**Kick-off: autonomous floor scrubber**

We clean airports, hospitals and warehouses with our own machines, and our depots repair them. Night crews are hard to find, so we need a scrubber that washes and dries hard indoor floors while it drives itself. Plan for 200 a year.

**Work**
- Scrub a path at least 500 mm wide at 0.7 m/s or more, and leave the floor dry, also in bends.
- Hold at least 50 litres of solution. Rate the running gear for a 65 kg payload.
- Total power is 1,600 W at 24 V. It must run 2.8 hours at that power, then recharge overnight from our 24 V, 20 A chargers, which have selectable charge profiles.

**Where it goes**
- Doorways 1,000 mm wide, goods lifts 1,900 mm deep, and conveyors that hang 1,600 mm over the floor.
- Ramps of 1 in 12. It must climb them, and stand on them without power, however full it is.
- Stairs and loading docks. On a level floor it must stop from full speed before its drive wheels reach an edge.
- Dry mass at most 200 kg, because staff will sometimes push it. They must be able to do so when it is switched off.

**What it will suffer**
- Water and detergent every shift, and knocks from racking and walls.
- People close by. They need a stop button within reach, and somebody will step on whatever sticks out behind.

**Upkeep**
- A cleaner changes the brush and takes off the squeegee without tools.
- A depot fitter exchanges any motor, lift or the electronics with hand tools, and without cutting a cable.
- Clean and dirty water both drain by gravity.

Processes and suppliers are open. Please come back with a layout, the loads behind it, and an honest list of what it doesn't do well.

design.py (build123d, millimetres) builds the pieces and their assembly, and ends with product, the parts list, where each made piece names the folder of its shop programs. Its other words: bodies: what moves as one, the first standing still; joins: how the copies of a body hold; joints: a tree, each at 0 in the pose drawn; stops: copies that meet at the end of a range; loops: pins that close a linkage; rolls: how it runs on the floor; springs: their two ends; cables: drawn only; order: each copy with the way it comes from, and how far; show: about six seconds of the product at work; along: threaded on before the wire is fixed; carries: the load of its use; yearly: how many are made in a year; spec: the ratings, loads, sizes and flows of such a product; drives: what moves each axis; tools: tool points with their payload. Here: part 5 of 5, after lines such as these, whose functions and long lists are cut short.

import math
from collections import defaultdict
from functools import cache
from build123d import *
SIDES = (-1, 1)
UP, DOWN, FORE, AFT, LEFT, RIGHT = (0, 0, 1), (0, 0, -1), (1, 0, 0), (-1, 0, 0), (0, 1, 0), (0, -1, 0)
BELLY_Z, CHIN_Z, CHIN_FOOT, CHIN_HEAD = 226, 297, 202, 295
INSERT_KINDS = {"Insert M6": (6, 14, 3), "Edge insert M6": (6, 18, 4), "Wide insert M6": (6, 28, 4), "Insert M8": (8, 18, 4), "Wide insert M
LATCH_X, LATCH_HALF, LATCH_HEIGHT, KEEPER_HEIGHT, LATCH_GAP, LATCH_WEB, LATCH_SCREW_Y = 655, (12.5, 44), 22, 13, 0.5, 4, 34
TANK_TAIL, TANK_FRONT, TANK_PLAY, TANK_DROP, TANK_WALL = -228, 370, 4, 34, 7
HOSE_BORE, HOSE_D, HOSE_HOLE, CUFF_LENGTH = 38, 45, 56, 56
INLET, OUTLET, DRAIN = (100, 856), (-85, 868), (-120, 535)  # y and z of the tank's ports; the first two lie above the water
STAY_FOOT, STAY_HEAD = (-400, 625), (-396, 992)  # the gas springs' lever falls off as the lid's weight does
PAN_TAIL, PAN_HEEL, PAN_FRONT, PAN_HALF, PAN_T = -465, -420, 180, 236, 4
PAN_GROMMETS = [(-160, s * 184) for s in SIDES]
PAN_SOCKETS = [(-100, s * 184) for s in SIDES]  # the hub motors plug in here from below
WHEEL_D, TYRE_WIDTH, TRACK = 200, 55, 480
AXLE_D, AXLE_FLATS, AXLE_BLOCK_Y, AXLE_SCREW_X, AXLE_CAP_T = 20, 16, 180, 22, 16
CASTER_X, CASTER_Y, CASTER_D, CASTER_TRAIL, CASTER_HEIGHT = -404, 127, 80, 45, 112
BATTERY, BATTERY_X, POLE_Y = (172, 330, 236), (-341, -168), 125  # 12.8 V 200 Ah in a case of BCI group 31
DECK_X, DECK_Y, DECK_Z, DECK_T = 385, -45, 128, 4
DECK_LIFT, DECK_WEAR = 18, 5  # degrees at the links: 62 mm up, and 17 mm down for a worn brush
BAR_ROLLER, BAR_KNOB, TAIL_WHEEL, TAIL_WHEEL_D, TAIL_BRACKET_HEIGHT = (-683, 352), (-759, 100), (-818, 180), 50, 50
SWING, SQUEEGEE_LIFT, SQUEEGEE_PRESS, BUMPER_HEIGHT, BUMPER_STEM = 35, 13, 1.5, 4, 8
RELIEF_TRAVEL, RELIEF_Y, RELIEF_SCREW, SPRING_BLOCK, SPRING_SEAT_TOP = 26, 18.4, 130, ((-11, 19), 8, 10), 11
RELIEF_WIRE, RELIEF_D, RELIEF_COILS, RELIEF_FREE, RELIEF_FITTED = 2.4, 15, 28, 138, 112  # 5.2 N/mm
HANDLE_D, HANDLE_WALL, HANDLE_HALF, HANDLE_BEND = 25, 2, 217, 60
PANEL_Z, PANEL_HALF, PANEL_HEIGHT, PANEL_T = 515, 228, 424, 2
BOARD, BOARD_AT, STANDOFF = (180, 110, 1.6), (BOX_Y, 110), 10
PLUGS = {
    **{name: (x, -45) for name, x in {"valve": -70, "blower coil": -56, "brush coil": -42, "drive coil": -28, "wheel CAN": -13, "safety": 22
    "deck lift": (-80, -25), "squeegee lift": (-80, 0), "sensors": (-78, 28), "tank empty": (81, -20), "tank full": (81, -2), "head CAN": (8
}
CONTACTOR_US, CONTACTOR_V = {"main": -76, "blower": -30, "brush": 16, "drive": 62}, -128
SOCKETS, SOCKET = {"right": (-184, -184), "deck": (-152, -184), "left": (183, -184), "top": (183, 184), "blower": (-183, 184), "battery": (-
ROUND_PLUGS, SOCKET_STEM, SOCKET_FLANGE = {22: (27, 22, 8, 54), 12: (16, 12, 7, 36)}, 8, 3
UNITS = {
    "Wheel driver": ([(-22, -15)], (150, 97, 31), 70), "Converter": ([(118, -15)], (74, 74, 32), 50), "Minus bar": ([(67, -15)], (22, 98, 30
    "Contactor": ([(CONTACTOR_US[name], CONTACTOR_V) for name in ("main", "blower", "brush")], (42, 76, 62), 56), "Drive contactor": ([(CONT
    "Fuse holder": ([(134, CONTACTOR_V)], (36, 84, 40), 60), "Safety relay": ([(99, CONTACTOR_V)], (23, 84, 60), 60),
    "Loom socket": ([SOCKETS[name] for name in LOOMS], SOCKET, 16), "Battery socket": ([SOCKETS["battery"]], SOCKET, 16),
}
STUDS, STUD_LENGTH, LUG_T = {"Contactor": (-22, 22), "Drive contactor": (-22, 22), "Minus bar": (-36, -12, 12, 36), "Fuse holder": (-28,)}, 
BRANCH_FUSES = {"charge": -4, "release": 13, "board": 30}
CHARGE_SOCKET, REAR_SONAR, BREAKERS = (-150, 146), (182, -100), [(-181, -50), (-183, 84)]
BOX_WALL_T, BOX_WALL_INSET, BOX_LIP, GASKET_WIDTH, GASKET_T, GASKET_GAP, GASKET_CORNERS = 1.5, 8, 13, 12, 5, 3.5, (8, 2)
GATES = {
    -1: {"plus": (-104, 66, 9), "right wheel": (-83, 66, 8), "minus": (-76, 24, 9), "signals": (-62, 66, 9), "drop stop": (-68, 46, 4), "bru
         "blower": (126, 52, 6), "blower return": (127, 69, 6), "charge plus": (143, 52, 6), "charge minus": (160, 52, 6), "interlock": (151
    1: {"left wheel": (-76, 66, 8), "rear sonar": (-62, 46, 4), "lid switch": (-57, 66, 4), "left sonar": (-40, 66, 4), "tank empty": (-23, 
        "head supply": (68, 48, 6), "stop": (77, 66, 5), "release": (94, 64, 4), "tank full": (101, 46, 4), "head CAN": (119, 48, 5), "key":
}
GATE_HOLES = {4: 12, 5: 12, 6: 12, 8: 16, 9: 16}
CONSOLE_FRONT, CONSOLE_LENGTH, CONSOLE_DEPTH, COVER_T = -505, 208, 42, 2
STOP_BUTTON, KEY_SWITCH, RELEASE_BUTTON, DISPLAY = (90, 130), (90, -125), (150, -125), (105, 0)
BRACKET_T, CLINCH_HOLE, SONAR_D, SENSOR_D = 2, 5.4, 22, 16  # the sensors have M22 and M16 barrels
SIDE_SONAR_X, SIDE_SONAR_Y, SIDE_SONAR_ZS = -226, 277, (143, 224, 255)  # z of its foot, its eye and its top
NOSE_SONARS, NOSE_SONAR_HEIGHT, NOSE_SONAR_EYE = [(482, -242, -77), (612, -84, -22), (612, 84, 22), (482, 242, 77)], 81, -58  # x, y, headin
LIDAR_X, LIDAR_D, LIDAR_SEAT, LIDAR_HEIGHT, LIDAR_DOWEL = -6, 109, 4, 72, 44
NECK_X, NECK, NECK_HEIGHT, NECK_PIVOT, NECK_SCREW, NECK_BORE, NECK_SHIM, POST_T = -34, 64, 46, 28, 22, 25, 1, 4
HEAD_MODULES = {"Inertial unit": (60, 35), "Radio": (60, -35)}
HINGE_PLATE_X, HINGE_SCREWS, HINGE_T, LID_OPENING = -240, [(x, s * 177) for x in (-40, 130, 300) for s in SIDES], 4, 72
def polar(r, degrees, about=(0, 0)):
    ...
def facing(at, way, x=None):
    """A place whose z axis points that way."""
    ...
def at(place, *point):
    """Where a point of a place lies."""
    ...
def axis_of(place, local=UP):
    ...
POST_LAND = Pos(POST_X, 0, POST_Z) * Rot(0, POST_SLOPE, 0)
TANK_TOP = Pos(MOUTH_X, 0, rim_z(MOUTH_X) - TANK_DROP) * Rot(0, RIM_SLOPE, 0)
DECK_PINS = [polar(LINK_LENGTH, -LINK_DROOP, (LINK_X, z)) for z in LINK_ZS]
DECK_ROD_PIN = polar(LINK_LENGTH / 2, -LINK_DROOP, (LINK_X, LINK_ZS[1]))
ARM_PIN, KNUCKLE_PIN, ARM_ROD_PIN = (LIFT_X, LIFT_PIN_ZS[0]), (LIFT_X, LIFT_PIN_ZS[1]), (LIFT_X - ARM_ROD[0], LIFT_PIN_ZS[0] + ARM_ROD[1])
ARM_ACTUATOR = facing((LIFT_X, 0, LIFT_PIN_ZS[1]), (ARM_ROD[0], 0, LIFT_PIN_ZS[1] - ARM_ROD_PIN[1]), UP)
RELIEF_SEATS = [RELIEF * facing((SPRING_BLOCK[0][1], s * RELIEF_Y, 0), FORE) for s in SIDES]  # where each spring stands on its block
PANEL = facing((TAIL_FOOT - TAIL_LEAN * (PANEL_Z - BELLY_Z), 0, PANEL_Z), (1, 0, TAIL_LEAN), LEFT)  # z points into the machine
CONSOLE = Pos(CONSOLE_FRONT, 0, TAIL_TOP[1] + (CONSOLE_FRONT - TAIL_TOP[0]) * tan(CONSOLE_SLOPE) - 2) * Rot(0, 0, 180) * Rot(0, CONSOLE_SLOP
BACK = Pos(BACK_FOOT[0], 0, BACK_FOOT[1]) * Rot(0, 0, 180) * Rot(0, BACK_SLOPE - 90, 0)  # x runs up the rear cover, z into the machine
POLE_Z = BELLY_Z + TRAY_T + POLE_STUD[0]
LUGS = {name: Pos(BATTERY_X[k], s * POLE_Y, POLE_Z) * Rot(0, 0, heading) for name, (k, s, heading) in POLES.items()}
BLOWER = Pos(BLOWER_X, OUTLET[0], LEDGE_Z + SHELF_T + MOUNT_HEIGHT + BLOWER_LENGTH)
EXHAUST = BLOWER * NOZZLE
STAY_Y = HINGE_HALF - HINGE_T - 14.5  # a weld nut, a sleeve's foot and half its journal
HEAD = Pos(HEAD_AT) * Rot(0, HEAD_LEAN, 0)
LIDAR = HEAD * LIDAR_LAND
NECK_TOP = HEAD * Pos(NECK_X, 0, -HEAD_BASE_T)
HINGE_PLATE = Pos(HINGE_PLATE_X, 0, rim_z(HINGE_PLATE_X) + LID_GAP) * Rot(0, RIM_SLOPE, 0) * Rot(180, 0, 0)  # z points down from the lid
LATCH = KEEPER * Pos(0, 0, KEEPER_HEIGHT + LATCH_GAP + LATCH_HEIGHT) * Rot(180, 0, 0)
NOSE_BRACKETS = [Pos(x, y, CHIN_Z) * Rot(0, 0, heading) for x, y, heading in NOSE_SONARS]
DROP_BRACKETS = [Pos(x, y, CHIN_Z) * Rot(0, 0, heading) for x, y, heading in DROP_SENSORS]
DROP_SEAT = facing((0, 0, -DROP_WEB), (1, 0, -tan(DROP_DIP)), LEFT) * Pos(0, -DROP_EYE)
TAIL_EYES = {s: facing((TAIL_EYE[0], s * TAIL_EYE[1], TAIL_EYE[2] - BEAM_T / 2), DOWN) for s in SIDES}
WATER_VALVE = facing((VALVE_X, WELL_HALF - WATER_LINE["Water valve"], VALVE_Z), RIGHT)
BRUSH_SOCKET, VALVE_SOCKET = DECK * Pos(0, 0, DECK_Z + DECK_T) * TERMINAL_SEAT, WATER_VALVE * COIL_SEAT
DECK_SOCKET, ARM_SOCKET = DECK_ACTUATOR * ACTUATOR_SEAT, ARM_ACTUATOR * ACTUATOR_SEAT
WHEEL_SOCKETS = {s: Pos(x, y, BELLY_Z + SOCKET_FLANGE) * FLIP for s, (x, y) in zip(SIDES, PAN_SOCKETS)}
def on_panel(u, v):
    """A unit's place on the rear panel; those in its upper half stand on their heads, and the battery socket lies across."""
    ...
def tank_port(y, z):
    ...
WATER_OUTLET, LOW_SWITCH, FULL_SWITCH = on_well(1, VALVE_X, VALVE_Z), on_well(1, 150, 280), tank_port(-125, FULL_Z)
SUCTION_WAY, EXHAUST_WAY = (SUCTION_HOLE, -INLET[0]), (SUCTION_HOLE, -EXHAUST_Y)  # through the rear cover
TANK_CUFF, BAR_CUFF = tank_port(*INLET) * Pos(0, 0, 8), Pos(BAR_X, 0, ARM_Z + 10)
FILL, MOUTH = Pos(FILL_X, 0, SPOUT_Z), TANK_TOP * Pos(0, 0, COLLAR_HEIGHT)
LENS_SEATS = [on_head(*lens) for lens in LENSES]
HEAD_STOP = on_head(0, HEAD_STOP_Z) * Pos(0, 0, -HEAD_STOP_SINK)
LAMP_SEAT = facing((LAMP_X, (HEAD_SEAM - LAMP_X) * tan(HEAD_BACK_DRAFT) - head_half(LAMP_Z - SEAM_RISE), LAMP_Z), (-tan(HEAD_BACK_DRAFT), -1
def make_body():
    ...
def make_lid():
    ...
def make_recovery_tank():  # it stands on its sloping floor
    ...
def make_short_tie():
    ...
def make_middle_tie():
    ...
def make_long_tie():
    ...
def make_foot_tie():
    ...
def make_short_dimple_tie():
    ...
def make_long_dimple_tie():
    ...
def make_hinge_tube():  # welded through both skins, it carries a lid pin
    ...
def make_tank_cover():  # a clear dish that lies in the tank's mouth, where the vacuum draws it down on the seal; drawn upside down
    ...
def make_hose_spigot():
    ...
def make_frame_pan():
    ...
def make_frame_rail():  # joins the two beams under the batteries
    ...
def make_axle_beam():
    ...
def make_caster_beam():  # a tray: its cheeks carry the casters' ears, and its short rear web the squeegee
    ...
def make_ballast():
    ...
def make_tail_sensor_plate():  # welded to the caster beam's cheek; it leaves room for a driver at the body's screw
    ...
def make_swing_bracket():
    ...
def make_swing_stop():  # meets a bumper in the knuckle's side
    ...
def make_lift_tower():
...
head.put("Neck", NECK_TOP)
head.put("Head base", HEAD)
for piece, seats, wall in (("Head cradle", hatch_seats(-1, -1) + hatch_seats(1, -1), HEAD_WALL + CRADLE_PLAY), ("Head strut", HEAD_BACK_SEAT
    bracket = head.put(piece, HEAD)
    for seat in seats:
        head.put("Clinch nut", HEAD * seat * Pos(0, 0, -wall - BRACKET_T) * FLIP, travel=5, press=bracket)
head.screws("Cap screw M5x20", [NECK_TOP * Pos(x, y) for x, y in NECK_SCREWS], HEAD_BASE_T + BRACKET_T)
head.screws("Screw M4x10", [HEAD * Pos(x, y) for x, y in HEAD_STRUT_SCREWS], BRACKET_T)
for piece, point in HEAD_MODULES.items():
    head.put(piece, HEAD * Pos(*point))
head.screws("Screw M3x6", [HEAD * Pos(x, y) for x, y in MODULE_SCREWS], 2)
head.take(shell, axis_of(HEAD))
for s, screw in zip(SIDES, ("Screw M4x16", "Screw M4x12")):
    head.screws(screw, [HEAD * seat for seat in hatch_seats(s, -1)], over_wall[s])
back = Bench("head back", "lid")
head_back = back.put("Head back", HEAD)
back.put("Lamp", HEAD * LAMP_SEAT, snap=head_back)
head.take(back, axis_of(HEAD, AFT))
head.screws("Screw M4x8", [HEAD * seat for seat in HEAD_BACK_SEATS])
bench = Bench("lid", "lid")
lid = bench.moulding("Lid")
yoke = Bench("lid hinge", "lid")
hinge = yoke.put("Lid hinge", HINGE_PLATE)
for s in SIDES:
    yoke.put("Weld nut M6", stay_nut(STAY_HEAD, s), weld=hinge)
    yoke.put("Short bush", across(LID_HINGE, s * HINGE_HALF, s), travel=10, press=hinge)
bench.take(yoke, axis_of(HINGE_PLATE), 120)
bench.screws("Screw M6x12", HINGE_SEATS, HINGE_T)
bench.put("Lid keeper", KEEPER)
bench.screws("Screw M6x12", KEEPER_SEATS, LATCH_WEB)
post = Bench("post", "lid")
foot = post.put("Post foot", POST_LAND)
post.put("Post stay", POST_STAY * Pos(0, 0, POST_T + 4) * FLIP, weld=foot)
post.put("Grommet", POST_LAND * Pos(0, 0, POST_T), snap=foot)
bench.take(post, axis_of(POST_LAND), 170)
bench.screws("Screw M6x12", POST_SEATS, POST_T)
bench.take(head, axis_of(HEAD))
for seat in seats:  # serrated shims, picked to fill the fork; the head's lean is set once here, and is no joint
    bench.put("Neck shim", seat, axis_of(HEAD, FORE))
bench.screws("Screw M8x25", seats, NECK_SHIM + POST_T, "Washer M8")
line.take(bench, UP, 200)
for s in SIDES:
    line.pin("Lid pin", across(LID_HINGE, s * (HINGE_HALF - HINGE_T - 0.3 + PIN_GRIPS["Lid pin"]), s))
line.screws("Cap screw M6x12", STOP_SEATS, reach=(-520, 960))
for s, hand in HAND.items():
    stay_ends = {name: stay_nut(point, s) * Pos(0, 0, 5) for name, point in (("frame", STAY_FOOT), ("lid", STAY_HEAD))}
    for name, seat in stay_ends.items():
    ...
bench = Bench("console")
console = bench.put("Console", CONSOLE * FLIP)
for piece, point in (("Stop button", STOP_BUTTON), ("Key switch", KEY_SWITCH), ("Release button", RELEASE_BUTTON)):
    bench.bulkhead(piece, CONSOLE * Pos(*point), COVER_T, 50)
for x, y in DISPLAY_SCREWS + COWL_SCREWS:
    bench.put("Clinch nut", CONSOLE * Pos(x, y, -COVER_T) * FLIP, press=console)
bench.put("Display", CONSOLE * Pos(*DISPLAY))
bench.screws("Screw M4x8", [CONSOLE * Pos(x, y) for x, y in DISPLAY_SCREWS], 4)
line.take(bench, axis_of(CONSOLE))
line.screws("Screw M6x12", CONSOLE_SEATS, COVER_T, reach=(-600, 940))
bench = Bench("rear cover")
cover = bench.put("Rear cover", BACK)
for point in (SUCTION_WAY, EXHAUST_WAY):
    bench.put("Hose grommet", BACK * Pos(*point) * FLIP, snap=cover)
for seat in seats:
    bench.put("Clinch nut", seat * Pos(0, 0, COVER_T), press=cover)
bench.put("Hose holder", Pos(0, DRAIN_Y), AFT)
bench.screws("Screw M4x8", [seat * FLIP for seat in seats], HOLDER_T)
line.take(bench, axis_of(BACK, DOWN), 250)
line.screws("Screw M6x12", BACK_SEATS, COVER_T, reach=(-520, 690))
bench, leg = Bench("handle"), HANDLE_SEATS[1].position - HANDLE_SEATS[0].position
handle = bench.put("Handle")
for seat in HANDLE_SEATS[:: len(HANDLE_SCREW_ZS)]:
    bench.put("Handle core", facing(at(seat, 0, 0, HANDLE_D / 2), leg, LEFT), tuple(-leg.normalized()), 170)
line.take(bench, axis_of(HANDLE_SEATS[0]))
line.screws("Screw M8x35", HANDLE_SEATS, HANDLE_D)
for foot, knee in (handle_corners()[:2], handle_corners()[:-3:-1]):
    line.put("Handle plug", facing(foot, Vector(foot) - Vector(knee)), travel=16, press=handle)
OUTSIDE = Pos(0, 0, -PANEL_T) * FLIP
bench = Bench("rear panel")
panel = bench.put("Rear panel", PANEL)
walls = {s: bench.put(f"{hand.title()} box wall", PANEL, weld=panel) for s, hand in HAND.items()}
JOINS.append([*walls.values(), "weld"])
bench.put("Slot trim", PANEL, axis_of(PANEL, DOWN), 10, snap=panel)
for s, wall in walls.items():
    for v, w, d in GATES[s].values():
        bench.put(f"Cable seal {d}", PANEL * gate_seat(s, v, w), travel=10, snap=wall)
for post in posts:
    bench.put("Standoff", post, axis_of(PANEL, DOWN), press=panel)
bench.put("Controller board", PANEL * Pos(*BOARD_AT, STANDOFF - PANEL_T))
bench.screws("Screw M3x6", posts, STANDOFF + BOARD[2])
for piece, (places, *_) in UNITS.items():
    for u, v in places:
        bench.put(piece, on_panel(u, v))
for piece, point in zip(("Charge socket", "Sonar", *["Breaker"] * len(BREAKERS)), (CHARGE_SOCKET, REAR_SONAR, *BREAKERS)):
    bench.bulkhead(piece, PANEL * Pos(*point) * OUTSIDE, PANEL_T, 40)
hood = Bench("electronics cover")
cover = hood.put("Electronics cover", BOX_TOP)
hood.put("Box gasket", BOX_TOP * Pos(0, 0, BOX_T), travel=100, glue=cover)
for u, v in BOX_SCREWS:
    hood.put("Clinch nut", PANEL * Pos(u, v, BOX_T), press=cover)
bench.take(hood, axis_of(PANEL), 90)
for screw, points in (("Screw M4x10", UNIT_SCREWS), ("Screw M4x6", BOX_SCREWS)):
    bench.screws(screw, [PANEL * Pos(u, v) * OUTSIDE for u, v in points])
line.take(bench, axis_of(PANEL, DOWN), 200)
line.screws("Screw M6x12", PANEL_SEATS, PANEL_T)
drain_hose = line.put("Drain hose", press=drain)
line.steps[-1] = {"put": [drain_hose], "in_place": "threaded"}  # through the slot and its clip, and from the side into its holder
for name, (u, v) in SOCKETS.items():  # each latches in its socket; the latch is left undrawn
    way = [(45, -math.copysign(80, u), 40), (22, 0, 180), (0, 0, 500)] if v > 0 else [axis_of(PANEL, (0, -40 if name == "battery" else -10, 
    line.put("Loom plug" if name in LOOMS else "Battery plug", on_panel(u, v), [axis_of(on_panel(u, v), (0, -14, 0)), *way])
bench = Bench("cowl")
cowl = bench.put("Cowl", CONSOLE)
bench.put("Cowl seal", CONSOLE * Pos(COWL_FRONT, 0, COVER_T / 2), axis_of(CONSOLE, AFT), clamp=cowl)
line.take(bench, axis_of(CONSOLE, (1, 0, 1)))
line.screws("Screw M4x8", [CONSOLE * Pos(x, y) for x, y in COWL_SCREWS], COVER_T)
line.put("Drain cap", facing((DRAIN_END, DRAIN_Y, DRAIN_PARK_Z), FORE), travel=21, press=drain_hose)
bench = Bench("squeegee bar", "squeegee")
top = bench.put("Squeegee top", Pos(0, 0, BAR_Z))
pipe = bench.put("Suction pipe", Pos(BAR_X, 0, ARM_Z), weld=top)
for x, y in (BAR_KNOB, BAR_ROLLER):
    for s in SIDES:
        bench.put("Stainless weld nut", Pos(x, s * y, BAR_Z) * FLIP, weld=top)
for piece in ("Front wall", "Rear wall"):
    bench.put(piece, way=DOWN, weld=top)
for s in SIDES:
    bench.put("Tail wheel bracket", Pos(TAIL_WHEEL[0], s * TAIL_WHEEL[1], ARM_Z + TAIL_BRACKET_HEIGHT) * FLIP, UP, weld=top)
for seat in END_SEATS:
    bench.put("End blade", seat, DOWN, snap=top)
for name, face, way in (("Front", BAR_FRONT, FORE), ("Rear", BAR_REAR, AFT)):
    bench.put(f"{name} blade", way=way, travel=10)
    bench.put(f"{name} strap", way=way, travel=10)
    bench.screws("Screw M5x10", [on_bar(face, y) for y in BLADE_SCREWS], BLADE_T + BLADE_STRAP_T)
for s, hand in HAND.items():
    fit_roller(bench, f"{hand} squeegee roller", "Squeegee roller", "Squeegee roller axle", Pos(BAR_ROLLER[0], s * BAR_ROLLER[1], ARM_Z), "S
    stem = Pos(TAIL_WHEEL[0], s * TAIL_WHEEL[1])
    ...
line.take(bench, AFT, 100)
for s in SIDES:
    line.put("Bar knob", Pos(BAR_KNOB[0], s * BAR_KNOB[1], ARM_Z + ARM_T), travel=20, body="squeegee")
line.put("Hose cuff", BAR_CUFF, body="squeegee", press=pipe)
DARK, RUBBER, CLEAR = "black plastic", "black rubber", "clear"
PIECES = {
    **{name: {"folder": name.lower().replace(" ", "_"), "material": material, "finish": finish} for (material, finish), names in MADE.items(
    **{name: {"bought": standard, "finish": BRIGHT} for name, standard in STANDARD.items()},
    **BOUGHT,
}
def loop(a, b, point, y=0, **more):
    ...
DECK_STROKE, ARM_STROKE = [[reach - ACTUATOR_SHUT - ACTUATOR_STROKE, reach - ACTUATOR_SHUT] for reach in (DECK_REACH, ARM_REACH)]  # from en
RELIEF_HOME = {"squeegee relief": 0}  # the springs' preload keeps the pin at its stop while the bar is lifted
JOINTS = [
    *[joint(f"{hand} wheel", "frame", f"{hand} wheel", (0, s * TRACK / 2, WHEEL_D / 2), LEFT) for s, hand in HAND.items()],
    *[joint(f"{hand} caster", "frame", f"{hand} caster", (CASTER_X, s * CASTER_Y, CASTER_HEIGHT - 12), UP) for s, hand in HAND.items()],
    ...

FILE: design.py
LOOPS = [
    loop("lower links", "deck", DECK_PINS[0], DECK_Y), loop("deck actuator rod", "upper links", DECK_ROD_PIN, DECK_Y, type="slot", along=UP),
    loop("squeegee actuator rod", "relief pin", ARM_ROD_PIN, type="slot", along=axis_of(ARM_ACTUATOR)),
    *[loop(f"{hand} stay rod", "lid", STAY_HEAD, s * STAY_Y) for s, hand in HAND.items()],
]
STOPS = [
    *[{"joint": "squeegee swing", "at": -s * SWING, "between": [f"Bumper-{k}", f"Swing stop-{k}"]} for k, s in enumerate(SIDES, 1)],
    {"joint": "lid", "at": 0, "between": ["Lid-1", "Bumper-3"]}, {"joint": "lid", "at": LID_OPENING, "between": ["Stay rod-1", "Stay tube-1"]},
    {"joint": "squeegee relief", "at": 0, "between": [f"Cap screw M8x{RELIEF_SCREW}-1", "Spring seat-1"]}, {"joint": "squeegee relief", "at": RELIEF_TRAVEL, "between": ["Arm pin-1", "Squeegee arm-1"]},
]
SPRINGS = [{"copy": f"Relief spring-{k}", "from": ["relief pin", at(seat, 0, 0, 0)], "to": ["squeegee", at(seat, 0, 0, RELIEF_FITTED)]} for k, seat in enumerate(RELIEF_SEATS, 1)]
# The wheels can turn at 1.2 m/s; the wheel driver itself limits them to 0.8, and to 0.25 in reverse. The front drop sensors see the floor 995 ahead of the axle, and close the brakes through the safety relay:
# with 0.15 s of delay and both tanks full it stops in 440, and from 1.2 m/s in 900
DRIVES = [
    *[{"joint": f"{hand} wheel", "by": [f"Hub stator-{k}", f"Hub rotor-{k}"], "rated": 12, "peak": 30, "speed": 690, "brake": True} for k, hand in enumerate(HAND.values(), 1)],
    {"joint": "brush", "by": ["Gearmotor-1", "Gearmotor shaft-1"], "rated": 22, "peak": 45, "speed": 1080},
    {"joint": "deck lift", "by": ["Actuator case-1", "Actuator rod-1"], "rated": 74, "peak": 74, "speed": 5.8, "brake": True},  # 750 N and 10 mm/s on a lever of 99
    {"joint": "squeegee lift", "by": ["Actuator case-2", "Actuator rod-2"], "rated": 63, "peak": 63, "speed": 6.6, "brake": True},  # the same on a lever of 85
    {"joint": "lidar scan", "by": ["Lidar body-1", "Lidar scanner-1"], "rated": 0.02, "peak": 0.05, "speed": 3600},
]

# ---------------------------------------------------------------- cables and hoses


def cable(d, *route, finish=RUBBER):
    """The route is points; a body's name among them holds for the points after it."""
    carrier, through = "frame", []
    for point in route:
        if isinstance(point, str):
            carrier = point
        else:
            through.append([carrier, point])
    return {"d": d, "finish": finish, "through": through}


def along(place, *points):
    return [at(place, *point) for point in points]


def box(*points):
    return along(PANEL, *points)


def plug(name):
    """A lead that rises from a plug of the controller board."""
    return along(PANEL * Pos(*BOARD_AT, STANDOFF - PANEL_T + BOARD[2]) * Pos(*PLUGS[name]), (0, 0, 1), (0, 0, 24))


def behind(seat, length):
    """A lead that leaves the back of a unit."""
    return along(seat, (0, 0, -length), (0, 0, -length - 18))


def lead(name, inside, *outside, finish=RUBBER):
    """A cable that leaves the electronics by its seal in a wall of the box."""
    side = -1 if name in GATES[-1] else 1
    v, w, d = GATES[side][name]
    return cable(d, *inside, *box(*[(GATE_US[side] + side * step, v, w) for step in (-8, 0, 9)]), *outside, finish=finish)


def stud(piece, k, copy=0):
    """The end of a stud, in the panel's frame."""
    places, (_, _, height), _ = UNITS[piece]
    return places[copy][0], places[copy][1] + STUDS[piece][k], height + 1


def contact(name, k):
    return CONTACTOR_US[name], *stud("Contactor", k)[1:]


def fuse(name):
    u, _, w = stud("Fuse holder", 0)
    return u, CONTACTOR_V + BRANCH_FUSES[name], w


def plugged(name, inside, socket, w, shift=0, finish=RUBBER):
    """A lead from the electronics to the back of a socket."""
    side = -1 if name in GATES[-1] else 1
    (v, high, _), (u, end, _) = GATES[side][name], at(PANEL.inverse() * on_panel(*SOCKETS[socket]), shift, SOCKET[1] / 2, 0)
    r, way = min(abs(u - GATE_US[side]) - 9, abs(end - v)), math.copysign(1, end - v)
    bend = [(u - side * 0.3 * r, v + way * 0.3 * r, high)] + [(u, v + way * r, high)] * (abs(end - v) > r + 30)
    return lead(name, inside, *box(*bend, (u, end, w)), finish=finish)


def loom(socket, across, down):
    """A lead that leaves a loom plug, into the well."""
    return along(on_panel(*SOCKETS[socket]) * Pos(across, -SOCKET[1] - down, SOCKET[2]), (0, 0, 0), (0, 0, 14))


def to_battery_socket(name, inside, w, finish=RUBBER):
    """A lead that turns round the box's lower corner."""
    (v, high, _), u, (end, low) = GATES[-1][name], GATE_US[-1], SOCKETS["battery"]
    turn = [(u - 22, v - 9, high), (u - 28, v - 28, high), (u - 28, v - 60, high), (u - 27, low + 28, w), (u - 19, low + 8, w), (u, low, w), (end - SOCKET[1] / 2, low, w)]
    return lead(name, inside, *box(*turn), finish=finish)


def to_battery_plug(w):
    """A lead that comes down beside the batteries, and crosses under the electronics."""
    return along(on_panel(*SOCKETS["battery"]) * Pos(0, -1.5 * SOCKET[1], w), (0, -40, 0), (0, 0, 0))


def into(socket, d):
    """The end of a lead in the plug of a round socket."""
    return along(socket * Pos(0, 0, ROUND_PLUGS[d][-1]), (0, 0, 10), (0, 0, 0))


def to_head(y):
    return [*loom("top", y, -6), (-450, 165 + y, 800), (-445, 156 + y, 900), (-462, 70 + y, 990), "lid", (-385, 15 + y, 945), *along(HINGE_PLATE, (-45, -y, 42), (0, -y, 10), (0, -y, -14), (50, -y, -55)),
            *along(POST_LAND, (-50, y, -55), (0, y, -12)), *along(NECK_TOP, (0, y, -NECK_HEIGHT), (0, y, 14)), *along(HEAD, (-40 + 2 * y, 35, 58), (-48 + 2 * y, 67, 62))]


def to_wheel_socket(side):
    x, y = PAN_SOCKETS[side > 0]
    return [*loom(HAND[side], 0, 8), (-300, y, 285), (x - 45, y, 282), (x - 12, y, 271), *along(WHEEL_SOCKETS[side], (0, 0, -SOCKET_STEM - 5), (0, 0, -SOCKET_STEM))]


def to_wheel(side):
    return [*into(WHEEL_SOCKETS[side], 22)[::-1], (-92, side * 160, 122), (-50, side * 100, 96), (-5, side * 120, 100), (0, side * 156, WHEEL_D / 2)]


def to_side_sonar(side):
    x, y = PAN_GROMMETS[side > 0]
    start = loom("left", 0, 18) if side > 0 else from_deck_plug(-9, 18)
    return [*start, (-300, y, 272), (x - 45, y, 270), (x, y, BELLY_Z + 18), (x, y, BELLY_Z - 20), (-186, side * 216, 176), (SIDE_SONAR_X, side * 246, 192), (SIDE_SONAR_X, side * (SIDE_SONAR_Y - 18), SIDE_SONAR_ZS[1] - 5)]


def to_tail_eye(side):  # goes on from the side sonar, along the caster beam
    return [(SIDE_SONAR_X, side * (SIDE_SONAR_Y - 18), SIDE_SONAR_ZS[1] - 5), (SIDE_SONAR_X, side * 246, 192), (-266, side * 216, 176), (-320, side * 196, 194),
            (-430, side * 196, 204), (-495, side * 202, 218), *behind(TAIL_EYES[side], 26)[::-1]]


def from_deck_plug(across, down):
    """A lead that swerves from the deck's plug into the lane beside the batteries."""
    start = loom("deck", across, down)[0]
    return [start, (-432, across - 164, start[2] + 2), (-385, across - 180, start[2] + 4)]


def to_arm_actuator():  # its plug swings under the pan, so the lead is clipped to the battery strap by the swing axis and tied along the actuator's back
    loop = along(ARM_ACTUATOR, (64, -24, -8), (60, 0, -60), (56, -10, -92), (46, -44, -108), (35, -78, -94), (29, -84, -62))
    return [loom("deck", 9, 18)[0], (-438, -124, 270), (-436, -50, 266), (-438, -28, 262), "squeegee actuator", *loop, *into(ARM_SOCKET, 12)]


def to_blower(s):
    return [*loom("blower", -5, 4 * s), (-450, -166, 738 + 4 * s), (-412, -128, 680 + 5 * s), at(BLOWER, *polar(50, 200), 5 * s - 135)]


RED = "#b3261e plastic"
RELAY_U, RELAY_V, RELAY_W = 99, -93, 61  # the safety relay's terminals
NOSE_EYES = [behind(place * facing((0, 0, NOSE_SONAR_EYE), FORE), 18) for place in NOSE_BRACKETS]

# Rail 24 V, 100 A: two 12.8 V 200 Ah LiFePO4 batteries in series, each with its own protection -> 100 A fuse on the plus pole -> battery plug -> main contactor -> three more in series with it, 25 mm2:
#   drive contactor, closed once its resistor has charged the wheel driver (2 x 30 A peak) -> hub motors with their encoders and spring brakes, one hybrid cable each
#   brush contactor -> 30 A breaker -> gearmotor (26 A, 55 A peak, with its own cut-out), 6 mm2;  blower contactor -> 30 A breaker -> blower (28 A), 6 mm2
#   All return to the minus bar. No stud has more than two lugs, and no pole more than one.
# Branches ahead of the main contactor, each from its own fuse in the fuse block:
#   25 A: charging socket, 6 mm2
#   5 A: release button -> both brakes, by diodes at the driver's terminals, 1 mm2. While it is held the machine can be pushed, with the key off or the stop pressed.
#   10 A: controller board, 1.3 mm2 -> key switch -> board, which feeds
#     both lift actuators (an H-bridge each, 2 A, 3.2 A peak), water valve and three contactor coils (a MOSFET each, 0.35 A),
#     sonars, drop sensors and display (24 V and RS-485), level switches (24 V and an input each), and the converter
# Rail 12 V, 10 A: converter -> computer -> lidar with its scan motor, and lamp; the computer's USB gives 5 V to cameras, radio and inertial unit
# Both stop buttons, lid switch, the drop sensors' contacts and the charging socket's interlock: in series to the safety relay.
#   The head's stop button has its cores in the head's CAN lead. The rear drop sensors have theirs in the side sonars' leads: the right one joins the front sensors' loop, the left one the lid switch's.
#   It feeds the main contactor's coil and the driver's enable input itself, and the other coils, valve and
#   H-bridges through the board; it resets only if the mirror contacts show main and drive contactor open. The brakes close; the computer stays on.
# The looms are made and tested on the bench: hub motors, gearmotor, actuators, valve and sensors each have a plug of their own, and the blower's leads end in theirs.
# CAN joins computer, board and wheel driver. The panel's lugs, the sensors' and the board's small plugs, ties and the splices of the signal leads are left undrawn
CABLES = [
    # batteries, contactors, fuses and charging
    cable(9, at(LUGS["rear link"], 36, 0, 4), (sum(BATTERY_X) / 2, -POLE_Y, POLE_Z + 12), at(LUGS["front link"], 36, 0, 4)),
    cable(9, *along(LUGS["plus"], (90, 0, 6), (100, 0, 4)), (-442, 182, 430), (-434, 176, 360), (-436, 150, 315), (-455, 100, 293), *to_battery_plug(46), finish=RED),
    cable(9, *along(LUGS["minus"], (36, 0, 4), (60, 0, 4)), (-265, 184, 438), (-370, 182, 350), (-425, 174, 322), (-455, 140, 300), (-482, 95, 290), *to_battery_plug(24)),
    to_battery_socket("plus", box(contact("main", 1)), 50, finish=RED),
    to_battery_socket("minus", box(stud("Minus bar", 0), (52, -70, 30), (20, -76, 24)), 24),
    *[cable(9, *box(contact(a, 0), (CONTACTOR_US[a] + 23, -150, 67), contact(b, 0)), finish=RED) for a, b in (("main", "blower"), ("blower", "brush"), ("brush", "drive"))],
    cable(9, *box(contact("main", 1), (-45, -126, 68), (60, -128, 68), (104, -132, 66), (126, -146, 56), stud("Fuse holder", 0)), finish=RED),
    cable(9, *box(contact("drive", 1), (52, -80, 57), (40, -56, 33)), finish=RED),
    cable(9, *box(stud("Minus bar", 1), (48, -36, 46), (22, -48, 46), (4, -56, 33))),
    lead("charge plus", box(fuse("charge"), (140, -112, 62), (130, -40, 76), (40, 50, 76), (-60, 134, 60)), *box((-132, 143, 47), (-145, 142, 26)), finish=RED),
    lead("charge minus", box(stud("Minus bar", 3), (52, 42, 52), (-20, 148, 56)), *box((-132, 158, 47), (-146, 151, 26))),
    lead("interlock", box((RELAY_U - 6, RELAY_V, RELAY_W), (84, -76, 72), (-60, 140, 70)), *box((-140, 150, 58), (-155, 146, 26))),
    # brush motor, blower and wheels, as far as their sockets
    lead("brush", box(contact("brush", 1), (0, -80, 64), (-65, -34, 62)), *box((-150, -33, 62), (-170, -41, 54), (-179, -46, 39)), finish=RED),
    lead("blower", box(contact("blower", 1), (-32, -70, 66), (-36, 70, 62), (-66, 120, 54)), *box((-150, 125, 54), (-172, 112, 58), (-178, 94, 56), (-180, 83, 39)), finish=RED),
    cable(6, *box((-181, -54, 39), (-176, -72, 46), (-166, -100, 30), (-159, -135, 19), (-159, -161, 18)), finish=RED),
    cable(6, *box((-183, 88, 39), (-186, 106, 45), (-188, 138, 30), (-188, 161, 28)), finish=RED),
    plugged("brush return", box(stud("Minus bar", 2), (45, -14, 44), (-40, -44, 48)), "deck", 30, 7),
    plugged("blower return", box(stud("Minus bar", 2), (48, 6, 50), (-50, 114, 70)), "blower", 50),
    plugged("right wheel", box((-60, 26, 33), (-56, 10, 64), (-54, -40, 76), (-68, -76, 70)), "right", 50),
    plugged("left wheel", box((30, 26, 33), (48, 16, 58), (95, -40, 64), (125, -70, 66)), "left", 54, 9),
    # controller board and safety relay
    cable(4, *box(fuse("board"), (140, -80, 52), (142, 20, 52), (110, 56, 48)), *plug("supply")[::-1], finish=RED),
    cable(4, *box(stud("Minus bar", 3), (74, 34, 46), (92, 56, 47)), *plug("supply")[::-1]),
    cable(4, *box(fuse("release"), (122, -98, 54), (100, -50, 50), (58, 12, 46), (46, 26, 32)), finish=RED),
    cable(5, *plug("converter"), *box((84, 52, 50), (95, 28, 48), (100, 15, 33))),
    cable(4, *plug("wheel CAN"), *box((13, 54, 47), (8, 36, 46), (5, 26, 32))),
    cable(6, *plug("safety"), *box((58, 42, 62), (88, -60, 74), (RELAY_U, RELAY_V, RELAY_W))),
    *[cable(4, *plug(f"{name} coil"), *box((CONTACTOR_US[name] - 30, 30, 60), (CONTACTOR_US[name] + 12, -60, 56), (CONTACTOR_US[name] + 12, -90, 38))) for name in ("drive", "brush", "blower")],
    *[cable(4, *box((RELAY_U - 3, RELAY_V, RELAY_W), (90, -80, 66), *way)) for way in (
        [(60, -70, 62), (-40, -72, 40), (-58, -78, 37), (-64, -90, 36)], [(70, -72, 54), (54, -78, 40), (50, -90, 36)], [(50, -62, 62), (-8, -56, 50), (-20, -56, 32)])],
    *[cable(4, *plug(name), *box((-64, PLUGS[name][1] + BOARD_AT[1] - 12, 54), (-80, 30, 70))) for name in ("deck lift", "squeegee lift", "valve", "sensors")],
    plugged("signals", box((-80, 30, 70), (-70, -10, 74), (-74, -48, 69)), "deck", 52, -6),
    plugged("drop stop", box((RELAY_U - 6, RELAY_V, RELAY_W), (84, -80, 65), (-40, -68, 47)), "deck", 42, 7),
    plugged("lid switch", box((RELAY_U + 6, RELAY_V, RELAY_W), (116, -74, 68), (136, -59, 66)), "left", 34, -7),
    lead("rear sonar", [*plug("sensors"), *box((-30, 120, 56), (100, -30, 56), (130, -58, 47))], *box((179, -70, 46), (182, -90, 44)), *behind(PANEL * Pos(*REAR_SONAR) * OUTSIDE, 18)[::-1]),
    plugged("left sonar", [*plug("sensors"), *box((-24, 124, 60), (125, -28, 72))], "left", 56),
    plugged("tank empty", [*plug("tank empty"), *box((116, 66, 58), (134, -12, 66))], "left", 44),
    plugged("head supply", box((140, 15, 33), (136, 36, 50), (138, 60, 54)), "top", 20),
    plugged("stop", box((RELAY_U + 6, RELAY_V, RELAY_W), (112, -70, 70), (130, 60, 70)), "top", 58, -8),
    plugged("release", box((42, 26, 32), (56, 36, 58), (120, 84, 62)), "top", 40, -8),
    plugged("tank full", [*plug("tank full"), *box((122, 104, 47))], "top", 30, 4),
    plugged("head CAN", [*plug("head CAN"), *box((122, 126, 49))], "top", 42, -6),
    plugged("key", [*plug("key"), *box((112, 147, 51))], "top", 50, -3),
    plugged("display", [*plug("display"), *box((88, 152, 58))], "top", 58),
    # chassis looms
    *[cable(6, *to_blower(s), finish=finish) for s, finish in zip(SIDES, (RED, RUBBER))],
    *[cable(d, *route(s)) for d, route in ((8, to_wheel_socket), (8, to_wheel), (4, to_side_sonar), (3, to_tail_eye)) for s in SIDES],
    cable(12, *from_deck_plug(-8, -14), (-200, -188, 335), (0, -186, 345), (150, -186, 372), (240, -190, 392), "deck", (298, -172, 370), *into(BRUSH_SOCKET, 22)),
    cable(5, *from_deck_plug(0, -4), (-200, -176, 345), (60, -176, 400), (170, -166, 440), (218, -138, 448), "deck actuator", *into(DECK_SOCKET, 12)),
    cable(5, *to_arm_actuator()),
    cable(4, *from_deck_plug(0, 4), (-200, -175, 305), (-70, -174, 325), (-20, -110, 385), (15, -50, 392), *into(VALVE_SOCKET, 12)),
    cable(4, *loom("left", 6, -16), (-200, 192, 335), (200, 186, 455), (400, 130, 490), (430, 110, 600), (412, 92, 800), *along(LATCH * Pos(0, LATCH_HALF[1], LATCH_HEIGHT / 2), (0, 22, -4), (0, 0, 0))),
    cable(4, *loom("left", 0, -6), (-200, 188, 310), (20, 184, 330), (115, 150, 315), (148, 150, 284), *along(LOW_SWITCH * ON_GROMMET, (0, 0, 28), (0, 0, 14))),
    cable(4, *from_deck_plug(-9, -2), (-200, -191, 310), (100, -188, 325), (300, -182, 310), (420, -172, 255), *NOSE_EYES[0][::-1]),
    *[cable(4, *a, *b[::-1]) for a, b in zip(NOSE_EYES, NOSE_EYES[1:])],
    *[cable(3, *eye, *along(place, (-70, 0, -30), (-60, 0, -13), (-44, 0, -11)), at(place * DROP_SEAT, 0, 0, -26)) for eye, place in zip(NOSE_EYES, DROP_BRACKETS)],
    # top loom: console and recovery tank
    cable(5, *loom("top", 6, 16), (-474, 172, 800), (-490, 160, 880), (-555, 134, 935), *behind(CONSOLE * Pos(*STOP_BUTTON), 48)[::-1]),
    cable(5, *loom("top", -6, 16), (-472, 186, 800), (-490, 150, 890), (-520, -20, 925), *behind(CONSOLE * Pos(*KEY_SWITCH), 40)[::-1]),
    cable(4, *loom("top", -6, 7), (-464, 186, 800), (-484, 145, 895), (-560, -20, 920), *behind(CONSOLE * Pos(*RELEASE_BUTTON), 40)[::-1]),
    cable(5, *loom("top", 6, 7), (-464, 174, 800), (-500, 146, 885), (-550, 70, 930), *behind(CONSOLE * Pos(*DISPLAY), 28)[::-1]),

    cable(4, *loom("top", 0, -16), (-440, 150, 750), (-340, 70, 795), (-272, -50, 805), (-272, -108, 794), *along(FULL_SWITCH * ON_GROMMET, (0, -5, 28), (0, 0, 14))),
    # sensor head
    cable(6, *to_head(3)),
    cable(5, *to_head(-3)),
    cable(3, *along(HEAD, (-72, 67, 60), (-95, 10, 45)), *behind(HEAD * LAMP_SEAT, 16)[::-1]),
    cable(4, *along(HEAD, (-54, 67, 62), (0, 28, 46)), *behind(HEAD * HEAD_STOP, 48)[::-1]),  # branches off the CAN lead
    cable(6, *along(HEAD, (-40, 67, 88), (-40, 25, 110)), *along(LIDAR, (-34, 0, -26), (-34, 0, 0))),
    *[cable(3, at(HEAD, -30, 67, 80), at(HEAD, 0, 35, 80), *behind(HEAD * seat, 14)[::-1]) for seat in LENS_SEATS],
    *[cable(3, at(HEAD, -68, 67, 48), at(HEAD, (x - 70) / 2, y / 2 + 25, 48), at(HEAD, x, y, 12)) for x, y in HEAD_MODULES.values()],
    # suction and exhaust hoses, 38 bore, and solution hose, 12 bore
    cable(HOSE_D, *along(TANK_CUFF, (0, 0, 42), (0, 0, 70), (0, 0, 150)), *along(BACK * Pos(*SUCTION_WAY), (0, 0, 70), (0, 0, 12), (0, 0, -12), (-8, 0, -40)), (-668, 80, 690), (-610, 70, 480), (-630, 45, 290),
          "squeegee", *along(BAR_CUFF, (18, 2, 115), (0, 0, 66), (0, 0, 42))),
    cable(HOSE_D, *along(EXHAUST, (0, 0, 122), (0, 0, 134)), (-432, 70, 738), (-484, 54, 798), *along(BACK * Pos(*EXHAUST_WAY), (-12, -4, 62), (0, 0, 12), (0, 0, -6))),
    cable(16, *along(WATER_VALVE, (0, 0, 57), (0, 0, 112)), (40, -153, 261), (75, -168, 258), (190, -170, 250), "deck", (320, -175, 160), (440, -172, 145), (500, -125, 146), *along(ELBOW, (-55, 0, 19), (-18, 0, 19))),
]


def copies(name, piece):
    return [place * piece for place in PLACES[name]]


if __name__ == "__main__":
    assembly = Compound(children=[
        *copies("Body", make_body()),  # Body
        *copies("Lid", make_lid()),  # Lid
        *copies("Recovery tank", make_recovery_tank()),  # Recovery tank
        *copies("Tank cover", make_tank_cover()),  # Tank cover
        *copies("Short tie", make_short_tie()),  # Short tie
        *copies("Middle tie", make_middle_tie()),  # Middle tie
        *copies("Long tie", make_long_tie()),  # Long tie
        *copies("Foot tie", make_foot_tie()),  # Foot tie
        *copies("Short dimple tie", make_short_dimple_tie()),  # Short dimple tie
        *copies("Long dimple tie", make_long_dimple_tie()),  # Long dimple tie
        *copies("Hinge tube", make_hinge_tube()),  # Hinge tube
        *copies("Hose spigot", make_hose_spigot()),  # Hose spigot
        *copies("Deck cover", make_deck_cover()),  # Deck cover
        *copies("Frame pan", make_frame_pan()),  # Frame pan
        *copies("Frame rail", make_frame_rail()),  # Frame rail
        *copies("Axle beam", make_axle_beam()),  # Axle beam
        *copies("Caster beam", make_caster_beam()),  # Caster beam
        *copies("Ballast", make_ballast()),  # Ballast
        *copies("Tail sensor plate", make_tail_sensor_plate()),  # Tail sensor plate
        *copies("Swing bracket", make_swing_bracket()),  # Swing bracket
        *copies("Swing stop", make_swing_stop()),  # Swing stop
        *copies("Lift tower", make_lift_tower()),  # Lift tower
        *copies("Battery tray", make_battery_tray()),  # Battery tray
        *copies("Battery strap", make_battery_strap()),  # Battery strap
        *copies("Blower shelf", make_blower_shelf()),  # Blower shelf
        *copies("Axle cap", make_axle_cap()),  # Axle cap
        *copies("Link", make_link()),  # Link
        *copies("Link tube", make_link_tube()),  # Link tube
        *copies("Deck plate", make_deck_plate()),  # Deck plate
        *copies("Roller arm", make_roller_arm()),  # Roller arm
        *copies("Roller bracket", make_roller_bracket()),  # Roller bracket
        *copies("Lid hinge", make_lid_hinge()),  # Lid hinge
        *copies("Stay bracket", make_stay_bracket()),  # Stay bracket
        *copies("Latch bracket", make_latch_bracket()),  # Latch bracket
        *copies("Side sonar bracket", make_side_sonar_bracket()),  # Side sonar bracket
        *copies("Nose sonar bracket", make_nose_sonar_bracket()),  # Nose sonar bracket
        *copies("Drop sensor bracket", make_drop_sensor_bracket()),  # Drop sensor bracket
        *copies("Actuator spacer", make_actuator_spacer()),  # Actuator spacer
        *copies("Drive plate", make_drive_plate()),  # Drive plate
        *copies("Squeegee arm", make_squeegee_arm()),  # Squeegee arm
        *copies("Arm tube", make_arm_tube()),  # Arm tube
        *copies("Spring seat", make_spring_seat()),  # Spring seat
        *copies("Spring block", make_spring_block()),  # Spring block
        *copies("Relief spring", make_relief_spring()),  # Relief spring
        *copies("Squeegee top", make_squeegee_top()),  # Squeegee top
        *copies("Suction pipe", make_suction_pipe()),  # Suction pipe
        *copies("Front wall", make_front_wall()),  # Front wall
        *copies("Rear wall", make_rear_wall()),  # Rear wall
        *copies("Front strap", make_front_strap()),  # Front strap
        *copies("Rear strap", make_rear_strap()),  # Rear strap
        *copies("Tail wheel bracket", make_tail_wheel_bracket()),  # Tail wheel bracket
        *copies("Hose holder", make_hose_holder()),  # Hose holder
        *copies("Post foot", make_post_foot()),  # Post foot
        *copies("Post stay", make_post_stay()),  # Post stay
        *copies("Head cradle", make_head_cradle()),  # Head cradle
        *copies("Head strut", make_head_strut()),  # Head strut
        *copies("Link pin", make_link_pin()),  # Link pin
        *copies("Tower pin", make_tower_pin()),  # Tower pin
        *copies("Swing pin", make_swing_pin()),  # Swing pin
        *copies("Arm pin", make_arm_pin()),  # Arm pin
        *copies("Knuckle pin", make_knuckle_pin()),  # Knuckle pin
        *copies("Lid pin", make_lid_pin()),  # Lid pin
        *copies("Deck roller axle", make_deck_roller_axle()),  # Deck roller axle
        *copies("Squeegee roller axle", make_squeegee_roller_axle()),  # Squeegee roller axle
        *copies("Stay sleeve", make_stay_sleeve()),  # Stay sleeve
        *copies("Neck", make_neck()),  # Neck
        *copies("Head base", make_head_base()),  # Head base
        *copies("Handle", make_handle()),  # Handle
        *copies("Axle block", make_axle_block()),  # Axle block
        *copies("Brush hub", make_brush_hub()),  # Brush hub
        *copies("Knuckle", make_knuckle()),  # Knuckle
        *copies("Handle core", make_handle_core()),  # Handle core
        *copies("Electronics cover", make_electronics_cover()),  # Electronics cover
        *copies("Hatch frame", make_hatch_frame()),  # Hatch frame
        *copies("Hatch plate", make_hatch_plate()),  # Hatch plate
        *copies("Rear panel", make_rear_panel()),  # Rear panel
        *copies("Rear cover", make_rear_cover()),  # Rear cover
        *copies("Console", make_console()),  # Console
        *copies("Cowl", make_cowl()),  # Cowl
        *copies("Right box wall", make_right_box_wall()),  # Right box wall
        *copies("Left box wall", make_left_box_wall()),  # Left box wall
        *copies("Box gasket", make_box_gasket()),  # Box gasket
        *copies("Roller", make_roller()),  # Roller
        *copies("Squeegee roller", make_squeegee_roller()),  # Squeegee roller
        *copies("Front blade", make_front_blade()),  # Front blade
        *copies("Rear blade", make_rear_blade()),  # Rear blade
        *copies("End blade", make_end_blade()),  # End blade
        *copies("Head shell", make_head_shell()),  # Head shell
        *copies("Head back", make_head_back()),  # Head back
        *copies("Controller board", make_controller_board()),  # Controller board
        *copies("Cap screw M5x20", make_cap_screw(5, 20)),  # Cap screw M5x20
        *copies("Cap screw M6x12", make_cap_screw(6, 12)),  # Cap screw M6x12
        *copies("Cap screw M8x20", make_cap_screw(8, 20)),  # Cap screw M8x20
        *copies("Cap screw M8x65", make_cap_screw(8, 65)),  # Cap screw M8x65
        *copies("Cap screw M8x130", make_cap_screw(8, RELIEF_SCREW)),  # Cap screw M8x130
        *copies("Screw M3x6", make_button_screw(3, 6)),  # Screw M3x6
        *copies("Screw M4x6", make_button_screw(4, 6)),  # Screw M4x6
        *copies("Screw M4x8", make_button_screw(4, 8)),  # Screw M4x8
        *copies("Screw M4x10", make_button_screw(4, 10)),  # Screw M4x10
        *copies("Screw M4x12", make_button_screw(4, 12)),  # Screw M4x12
        *copies("Screw M4x16", make_button_screw(4, 16)),  # Screw M4x16
        *copies("Screw M5x10", make_button_screw(5, 10)),  # Screw M5x10
        *copies("Screw M6x10", make_button_screw(6, 10)),  # Screw M6x10
        *copies("Screw M6x12", make_button_screw(6, 12)),  # Screw M6x12
        *copies("Screw M6x16", make_button_screw(6, 16)),  # Screw M6x16
        *copies("Screw M6x20", make_button_screw(6, 20)),  # Screw M6x20
        *copies("Screw M6x25", make_button_screw(6, 25)),  # Screw M6x25
        *copies("Screw M8x16", make_button_screw(8, 16)),  # Screw M8x16
        *copies("Screw M8x25", make_button_screw(8, 25)),  # Screw M8x25
        *copies("Screw M8x35", make_button_screw(8, 35)),  # Screw M8x35
        *copies("Screw M8x45", make_button_screw(8, 45)),  # Screw M8x45
        *copies("Nut M8", make_nut(8, 13, 6.8)),  # Nut M8
        *copies("Lock nut", make_lock_nut()),  # Lock nut
        *copies("Washer M6", make_ring(*WASHERS["Washer M6"])),  # Washer M6
        *copies("Washer M8", make_ring(*WASHERS["Washer M8"])),  # Washer M8
        *copies("Clip", make_clip()),  # Clip
        *copies("Dowel", make_dowel()),  # Dowel
        *copies("Clinch nut", make_clinch_nut()),  # Clinch nut
        *copies("Standoff", make_ring(3, 4.2, STANDOFF)),  # Standoff
        *copies("Weld nut", make_nut(8, 14, 6.5)),  # Weld nut
        *copies("Weld nut M6", make_nut(6, 11, 5)),  # Weld nut M6
        *copies("Stainless weld nut", make_nut(8, 14, 6.5)),  # Stainless weld nut
        *copies("Insert M6", make_insert(*INSERT_KINDS["Insert M6"])),  # Insert M6
        *copies("Edge insert M6", make_insert(*INSERT_KINDS["Edge insert M6"])),  # Edge insert M6
        *copies("Wide insert M6", make_insert(*INSERT_KINDS["Wide insert M6"])),  # Wide insert M6
        *copies("Insert M8", make_insert(*INSERT_KINDS["Insert M8"])),  # Insert M8
        *copies("Wide insert M8", make_insert(*INSERT_KINDS["Wide insert M8"])),  # Wide insert M8
        *copies("Drain boss", make_drain_boss()),  # Drain boss
        *copies("Drain plug", make_drain_plug()),  # Drain plug
        *copies("Flank bolt", make_flank_bolt()),  # Flank bolt
        *copies("Lidar screw", make_lidar_screw()),  # Lidar screw
        *copies("Panel nut M16", make_nut(16, 19, 5)),  # Panel nut M16
        *copies("Panel nut M22", make_nut(22, 27, 5)),  # Panel nut M22
        *copies("Hub washer", make_ring(*WASHERS["Hub washer"])),  # Hub washer
        *copies("Key", make_key()),  # Key
        *copies("Bush", make_bush(6)),  # Bush
        *copies("Short bush", make_bush(4)),  # Short bush
        *copies("Grommet", make_grommet(14, 20, PAN_T)),  # Grommet
        *copies("Hose grommet", make_grommet(HOSE_D + 3, HOSE_HOLE, COVER_T)),  # Hose grommet
        *copies("Tank grommet", make_tank_grommet()),  # Tank grommet
        *copies("Cable seal 4", make_grommet(4, GATE_HOLES[4], BOX_WALL_T)),  # Cable seal 4
        *copies("Cable seal 5", make_grommet(5, GATE_HOLES[5], BOX_WALL_T)),  # Cable seal 5
        *copies("Cable seal 6", make_grommet(6, GATE_HOLES[6], BOX_WALL_T)),  # Cable seal 6
        *copies("Cable seal 8", make_grommet(8, GATE_HOLES[8], BOX_WALL_T)),  # Cable seal 8
        *copies("Cable seal 9", make_grommet(9, GATE_HOLES[9], BOX_WALL_T)),  # Cable seal 9
        *copies("Cowl seal", make_cowl_seal()),  # Cowl seal
        *copies("Battery pad", make_battery_pad()),  # Battery pad
        *copies("Neck shim", make_ring(*WASHERS["Neck shim"])),  # Neck shim
        *copies("Handle plug", make_plug(HANDLE_D - 1, 3, HANDLE_D - 2 * HANDLE_WALL + 0.8, 14)),  # Handle plug
        *copies("Bumper", make_plug(16, BUMPER_HEIGHT, BUMPER_STEM + 0.5, 8)),  # Bumper
        *copies("Bar knob", make_bar_knob()),  # Bar knob
        *copies("Height knob", make_height_knob()),  # Height knob
        *copies("Hub stator", make_hub_stator()),  # Hub stator
        *copies("Hub encoder", make_ring(26, 64, 4)),  # Hub encoder
        *copies("Hub encoder ring", make_ring(42, 52, 3)),  # Hub encoder ring
        *copies("Hub rotor", make_hub_rotor()),  # Hub rotor
        *copies("Hub cover", make_hub_cover()),  # Hub cover
        *copies("Hub magnets", make_ring(133, 142, 30)),  # Hub magnets
        *copies("Hub bearing", make_ring(AXLE_D + 0.06, 42, 12)),  # Hub bearing
        *copies("Hub seal", make_ring(AXLE_D - 1.4, 32, 7)),  # Hub seal

        *copies("Tyre", make_tyre()),  # Tyre
        *copies("Caster plate", make_caster_plate()),  # Caster plate
        *copies("Caster fork", make_caster_fork()),  # Caster fork
        *copies("Caster wheel", make_small_wheel(CASTER_D, 28, 10.1, 31.6)),  # Caster wheel
        *copies("Tail wheel fork", make_tail_wheel_fork()),  # Tail wheel fork
        *copies("Tail wheel", make_small_wheel(TAIL_WHEEL_D, 18, 6.1, 19.6)),  # Tail wheel
        *copies("Gearmotor", make_gearmotor()),  # Gearmotor
        *copies("Gearmotor shaft", make_gearmotor_shaft()),  # Gearmotor shaft
        *copies("Brush", make_brush()),  # Brush
        *copies("Actuator case", make_actuator_case()),  # Actuator case
        *copies("Actuator rod", make_actuator_rod()),  # Actuator rod
        *copies("Stay tube", make_stay_tube()),  # Stay tube
        *copies("Stay rod", make_stay_rod()),  # Stay rod
        *copies("Blower", make_blower()),  # Blower
        *copies("Rubber mount", make_rubber_mount()),  # Rubber mount
        *copies("Blower coupling", make_blower_coupling()),  # Blower coupling
        *copies("Push-on sleeve", make_ring(HOSE_BORE - 2, HOSE_D, SLEEVE_LENGTH)),  # Push-on sleeve
        *copies("Hose cuff", make_hose_cuff()),  # Hose cuff
        *copies("Hose clip", make_hose_clip()),  # Hose clip
        *copies("Drain hose", make_drain_hose()),  # Drain hose
        *copies("Slot trim", make_slot_trim()),  # Slot trim
        *copies("Drain cap", make_plug(HOSE_D + 5, 8, HOSE_BORE + 2, 20)),  # Drain cap
        *copies("Tank seal", make_tank_seal()),  # Tank seal
        *copies("Float cage", make_float_cage()),  # Float cage
        *copies("Float ball", make_float_ball()),  # Float ball
        *copies("Debris basket", make_debris_basket()),  # Debris basket
        *copies("Fill strainer", make_fill_strainer()),  # Fill strainer
        *copies("Level gauge", make_level_gauge()),  # Level gauge
        *copies("Sight tube", make_sight_tube()),  # Sight tube
        *copies("Outlet boss", make_outlet_boss()),  # Outlet boss
        *copies("Tap", make_tap()),  # Tap
        *copies("Union tail", make_union_tail()),  # Union tail
        *copies("Union nut", make_union_nut()),  # Union nut
        *copies("Union washer", make_ring(14, 24, 2.5)),  # Union washer
        *copies("Filter rest", make_filter_rest()),  # Filter rest
        *copies("Water filter", make_water_filter()),  # Water filter
        *copies("Water valve", make_water_valve()),  # Water valve
        *copies("Water elbow", make_water_elbow()),  # Water elbow
        *copies("Level switch", make_level_switch()),  # Level switch
        *copies("Battery", make_battery()),  # Battery
        *copies("Cable lug", make_cable_lug()),  # Cable lug
        *copies("Main fuse", make_main_fuse()),  # Main fuse
        *copies("Terminal boot", make_terminal_boot()),  # Terminal boot
        *copies("Wheel driver", make_unit("Wheel driver", fins=15)),  # Wheel driver
        *copies("Converter", make_unit("Converter", fins=7)),  # Converter
        *copies("Contactor", make_unit("Contactor")),  # Contactor
        *copies("Drive contactor", make_drive_contactor()),  # Drive contactor
        *copies("Minus bar", make_unit("Minus bar")),  # Minus bar
        *copies("Loom socket", make_socket()),  # Loom socket
        *copies("Loom plug", make_hood()),  # Loom plug
        *copies("Wheel socket", make_round_socket(22)),  # Wheel socket
        *copies("Motor socket", make_round_socket(22)),  # Motor socket
        *copies("Motor plug", make_round_plug(22)),  # Motor plug
        *copies("Small socket", make_round_socket(12)),  # Small socket
        *copies("Small plug", make_round_plug(12)),  # Small plug
        *copies("Battery socket", make_socket()),  # Battery socket
        *copies("Battery plug", make_hood()),  # Battery plug
        *copies("Fuse holder", make_fuse_holder()),  # Fuse holder
        *copies("Safety relay", make_unit("Safety relay")),  # Safety relay
        *copies("Breaker", make_breaker()),  # Breaker
        *copies("Charge socket", make_charge_socket()),  # Charge socket
        *copies("Stop button", make_stop_button()),  # Stop button
        *copies("Key switch", make_key_switch()),  # Key switch
        *copies("Lid switch", make_latch_block(LATCH_HEIGHT, 4.5)),  # Lid switch
        *copies("Lid keeper", make_latch_block(KEEPER_HEIGHT, 6.6)),  # Lid keeper
        *copies("Release button", make_release_button()),  # Release button
        *copies("Display", make_display()),  # Display
        *copies("Sonar", make_eye(SONAR_D, 18)),  # Sonar
        *copies("Drop sensor", make_eye(SENSOR_D, 26)),  # Drop sensor
        *copies("Camera", make_eye(SENSOR_D, 14)),  # Camera
        *copies("Computer", make_computer()),  # Computer
        *copies("Inertial unit", make_module(16)),  # Inertial unit
        *copies("Radio", make_module(12)),  # Radio
        *copies("Lamp", make_lamp()),  # Lamp
        *copies("Lidar body", make_lidar_body()),  # Lidar body
        *copies("Lidar scanner", make_ring(20.1, LIDAR_D - 1, LIDAR_HEIGHT - 22.2)),  # Lidar scanner
    ])

product = {
    "name": "Autonomous floor scrubber",
    "yearly": 200,
    "pieces": PIECES,
    "bodies": dict(BODIES),
    "joins": JOINS,
    "joints": JOINTS,
    "loops": LOOPS,
    "stops": STOPS,
    "springs": SPRINGS,
    "drives": DRIVES,
    "rolls": {"along": FORE, "wheels": [[f"{hand} {wheel}", f"{piece}-{k}"] for k, hand in enumerate(HAND.values(), 1)
                                        for wheel, piece in (("wheel", "Tyre"), ("caster wheel", "Caster wheel"), ("tail wheel", "Tail wheel"))]},
    "tools": [{"on": "Body-1", "at": [100, 0, 550], "payload_kg": 65}],
    "cables": CABLES,
    "order": line.steps,
    "show": [
        {"move": {"deck lift": DECK_LIFT, "deck actuator stroke": DECK_STROKE[1], "squeegee lift": SQUEEGEE_LIFT, "squeegee actuator stroke": ARM_STROKE[1], **RELIEF_HOME, "lidar scan": 360}, "seconds": 1},
        {"move": {"deck lift": 0, "deck actuator stroke": DECK_STROKE[0], "squeegee lift": 0, "squeegee actuator stroke": ARM_STROKE[0], **RELIEF_HOME, "brush": 360, "lidar scan": 720}, "seconds": 1},
        {"move": {"roll": 400, "brush": 1800, "squeegee swing": 20, "lidar scan": 1260}, "seconds": 1.5, "steady": True},
        {"move": {"roll": 800, "brush": 3240, "squeegee swing": -20, "lidar scan": 1800}, "seconds": 1.5, "steady": True},
        {"move": {"squeegee swing": 0, "lid": LID_OPENING}, "seconds": 1.2},
        {"move": {"lid": 0}, "seconds": 1},
    ],
    # With either tank full it stands on its wheels to 10.2 degrees nose down, and the casters would lift at 0.18 g; after a refill without draining, 6.9 degrees and 0.12 g.
    # The wheel driver limits the torque that slows or reverses it to the brakes' 14 N m
    "carries": [{"on": ["Body-1"], "newtons": 640}],
    "spec": {
        "grams": 171000,
        "size": [1700, 830, 1400], "volts": 24, "watts": 1600, "run_hours": 2.8,  # 90% of 200 Ah at 25.6 V and the full 1600 W
        "flows": [
            {"of": "water", "bar": 0.06, "in": at(FILL, 0, 0, -20), "out": at(FILL, -10, 0, -200), "bore": 2},  # the strainer's slots
            {"of": "water", "bar": 0.06, "in": at(FILL, -10, 0, -200), "out": at(WATER_VALVE, 0, 0, 67), "bore": 8},
            {"of": "air", "bar": 0.14, "in": at(tank_port(*INLET), 0, 0, 30), "out": at(TANK_TOP, 100, 0, -50), "bore": 4},  # the basket's slots; the pressure is a vacuum
            {"of": "air", "bar": 0.14, "in": (TANK_TAIL + FLOAT_X, OUTLET[0], OUTLET[1] + FLOAT_SEAT), "out": at(EXHAUST, 0, 0, 100), "bore": 28},
        ],
    },
}
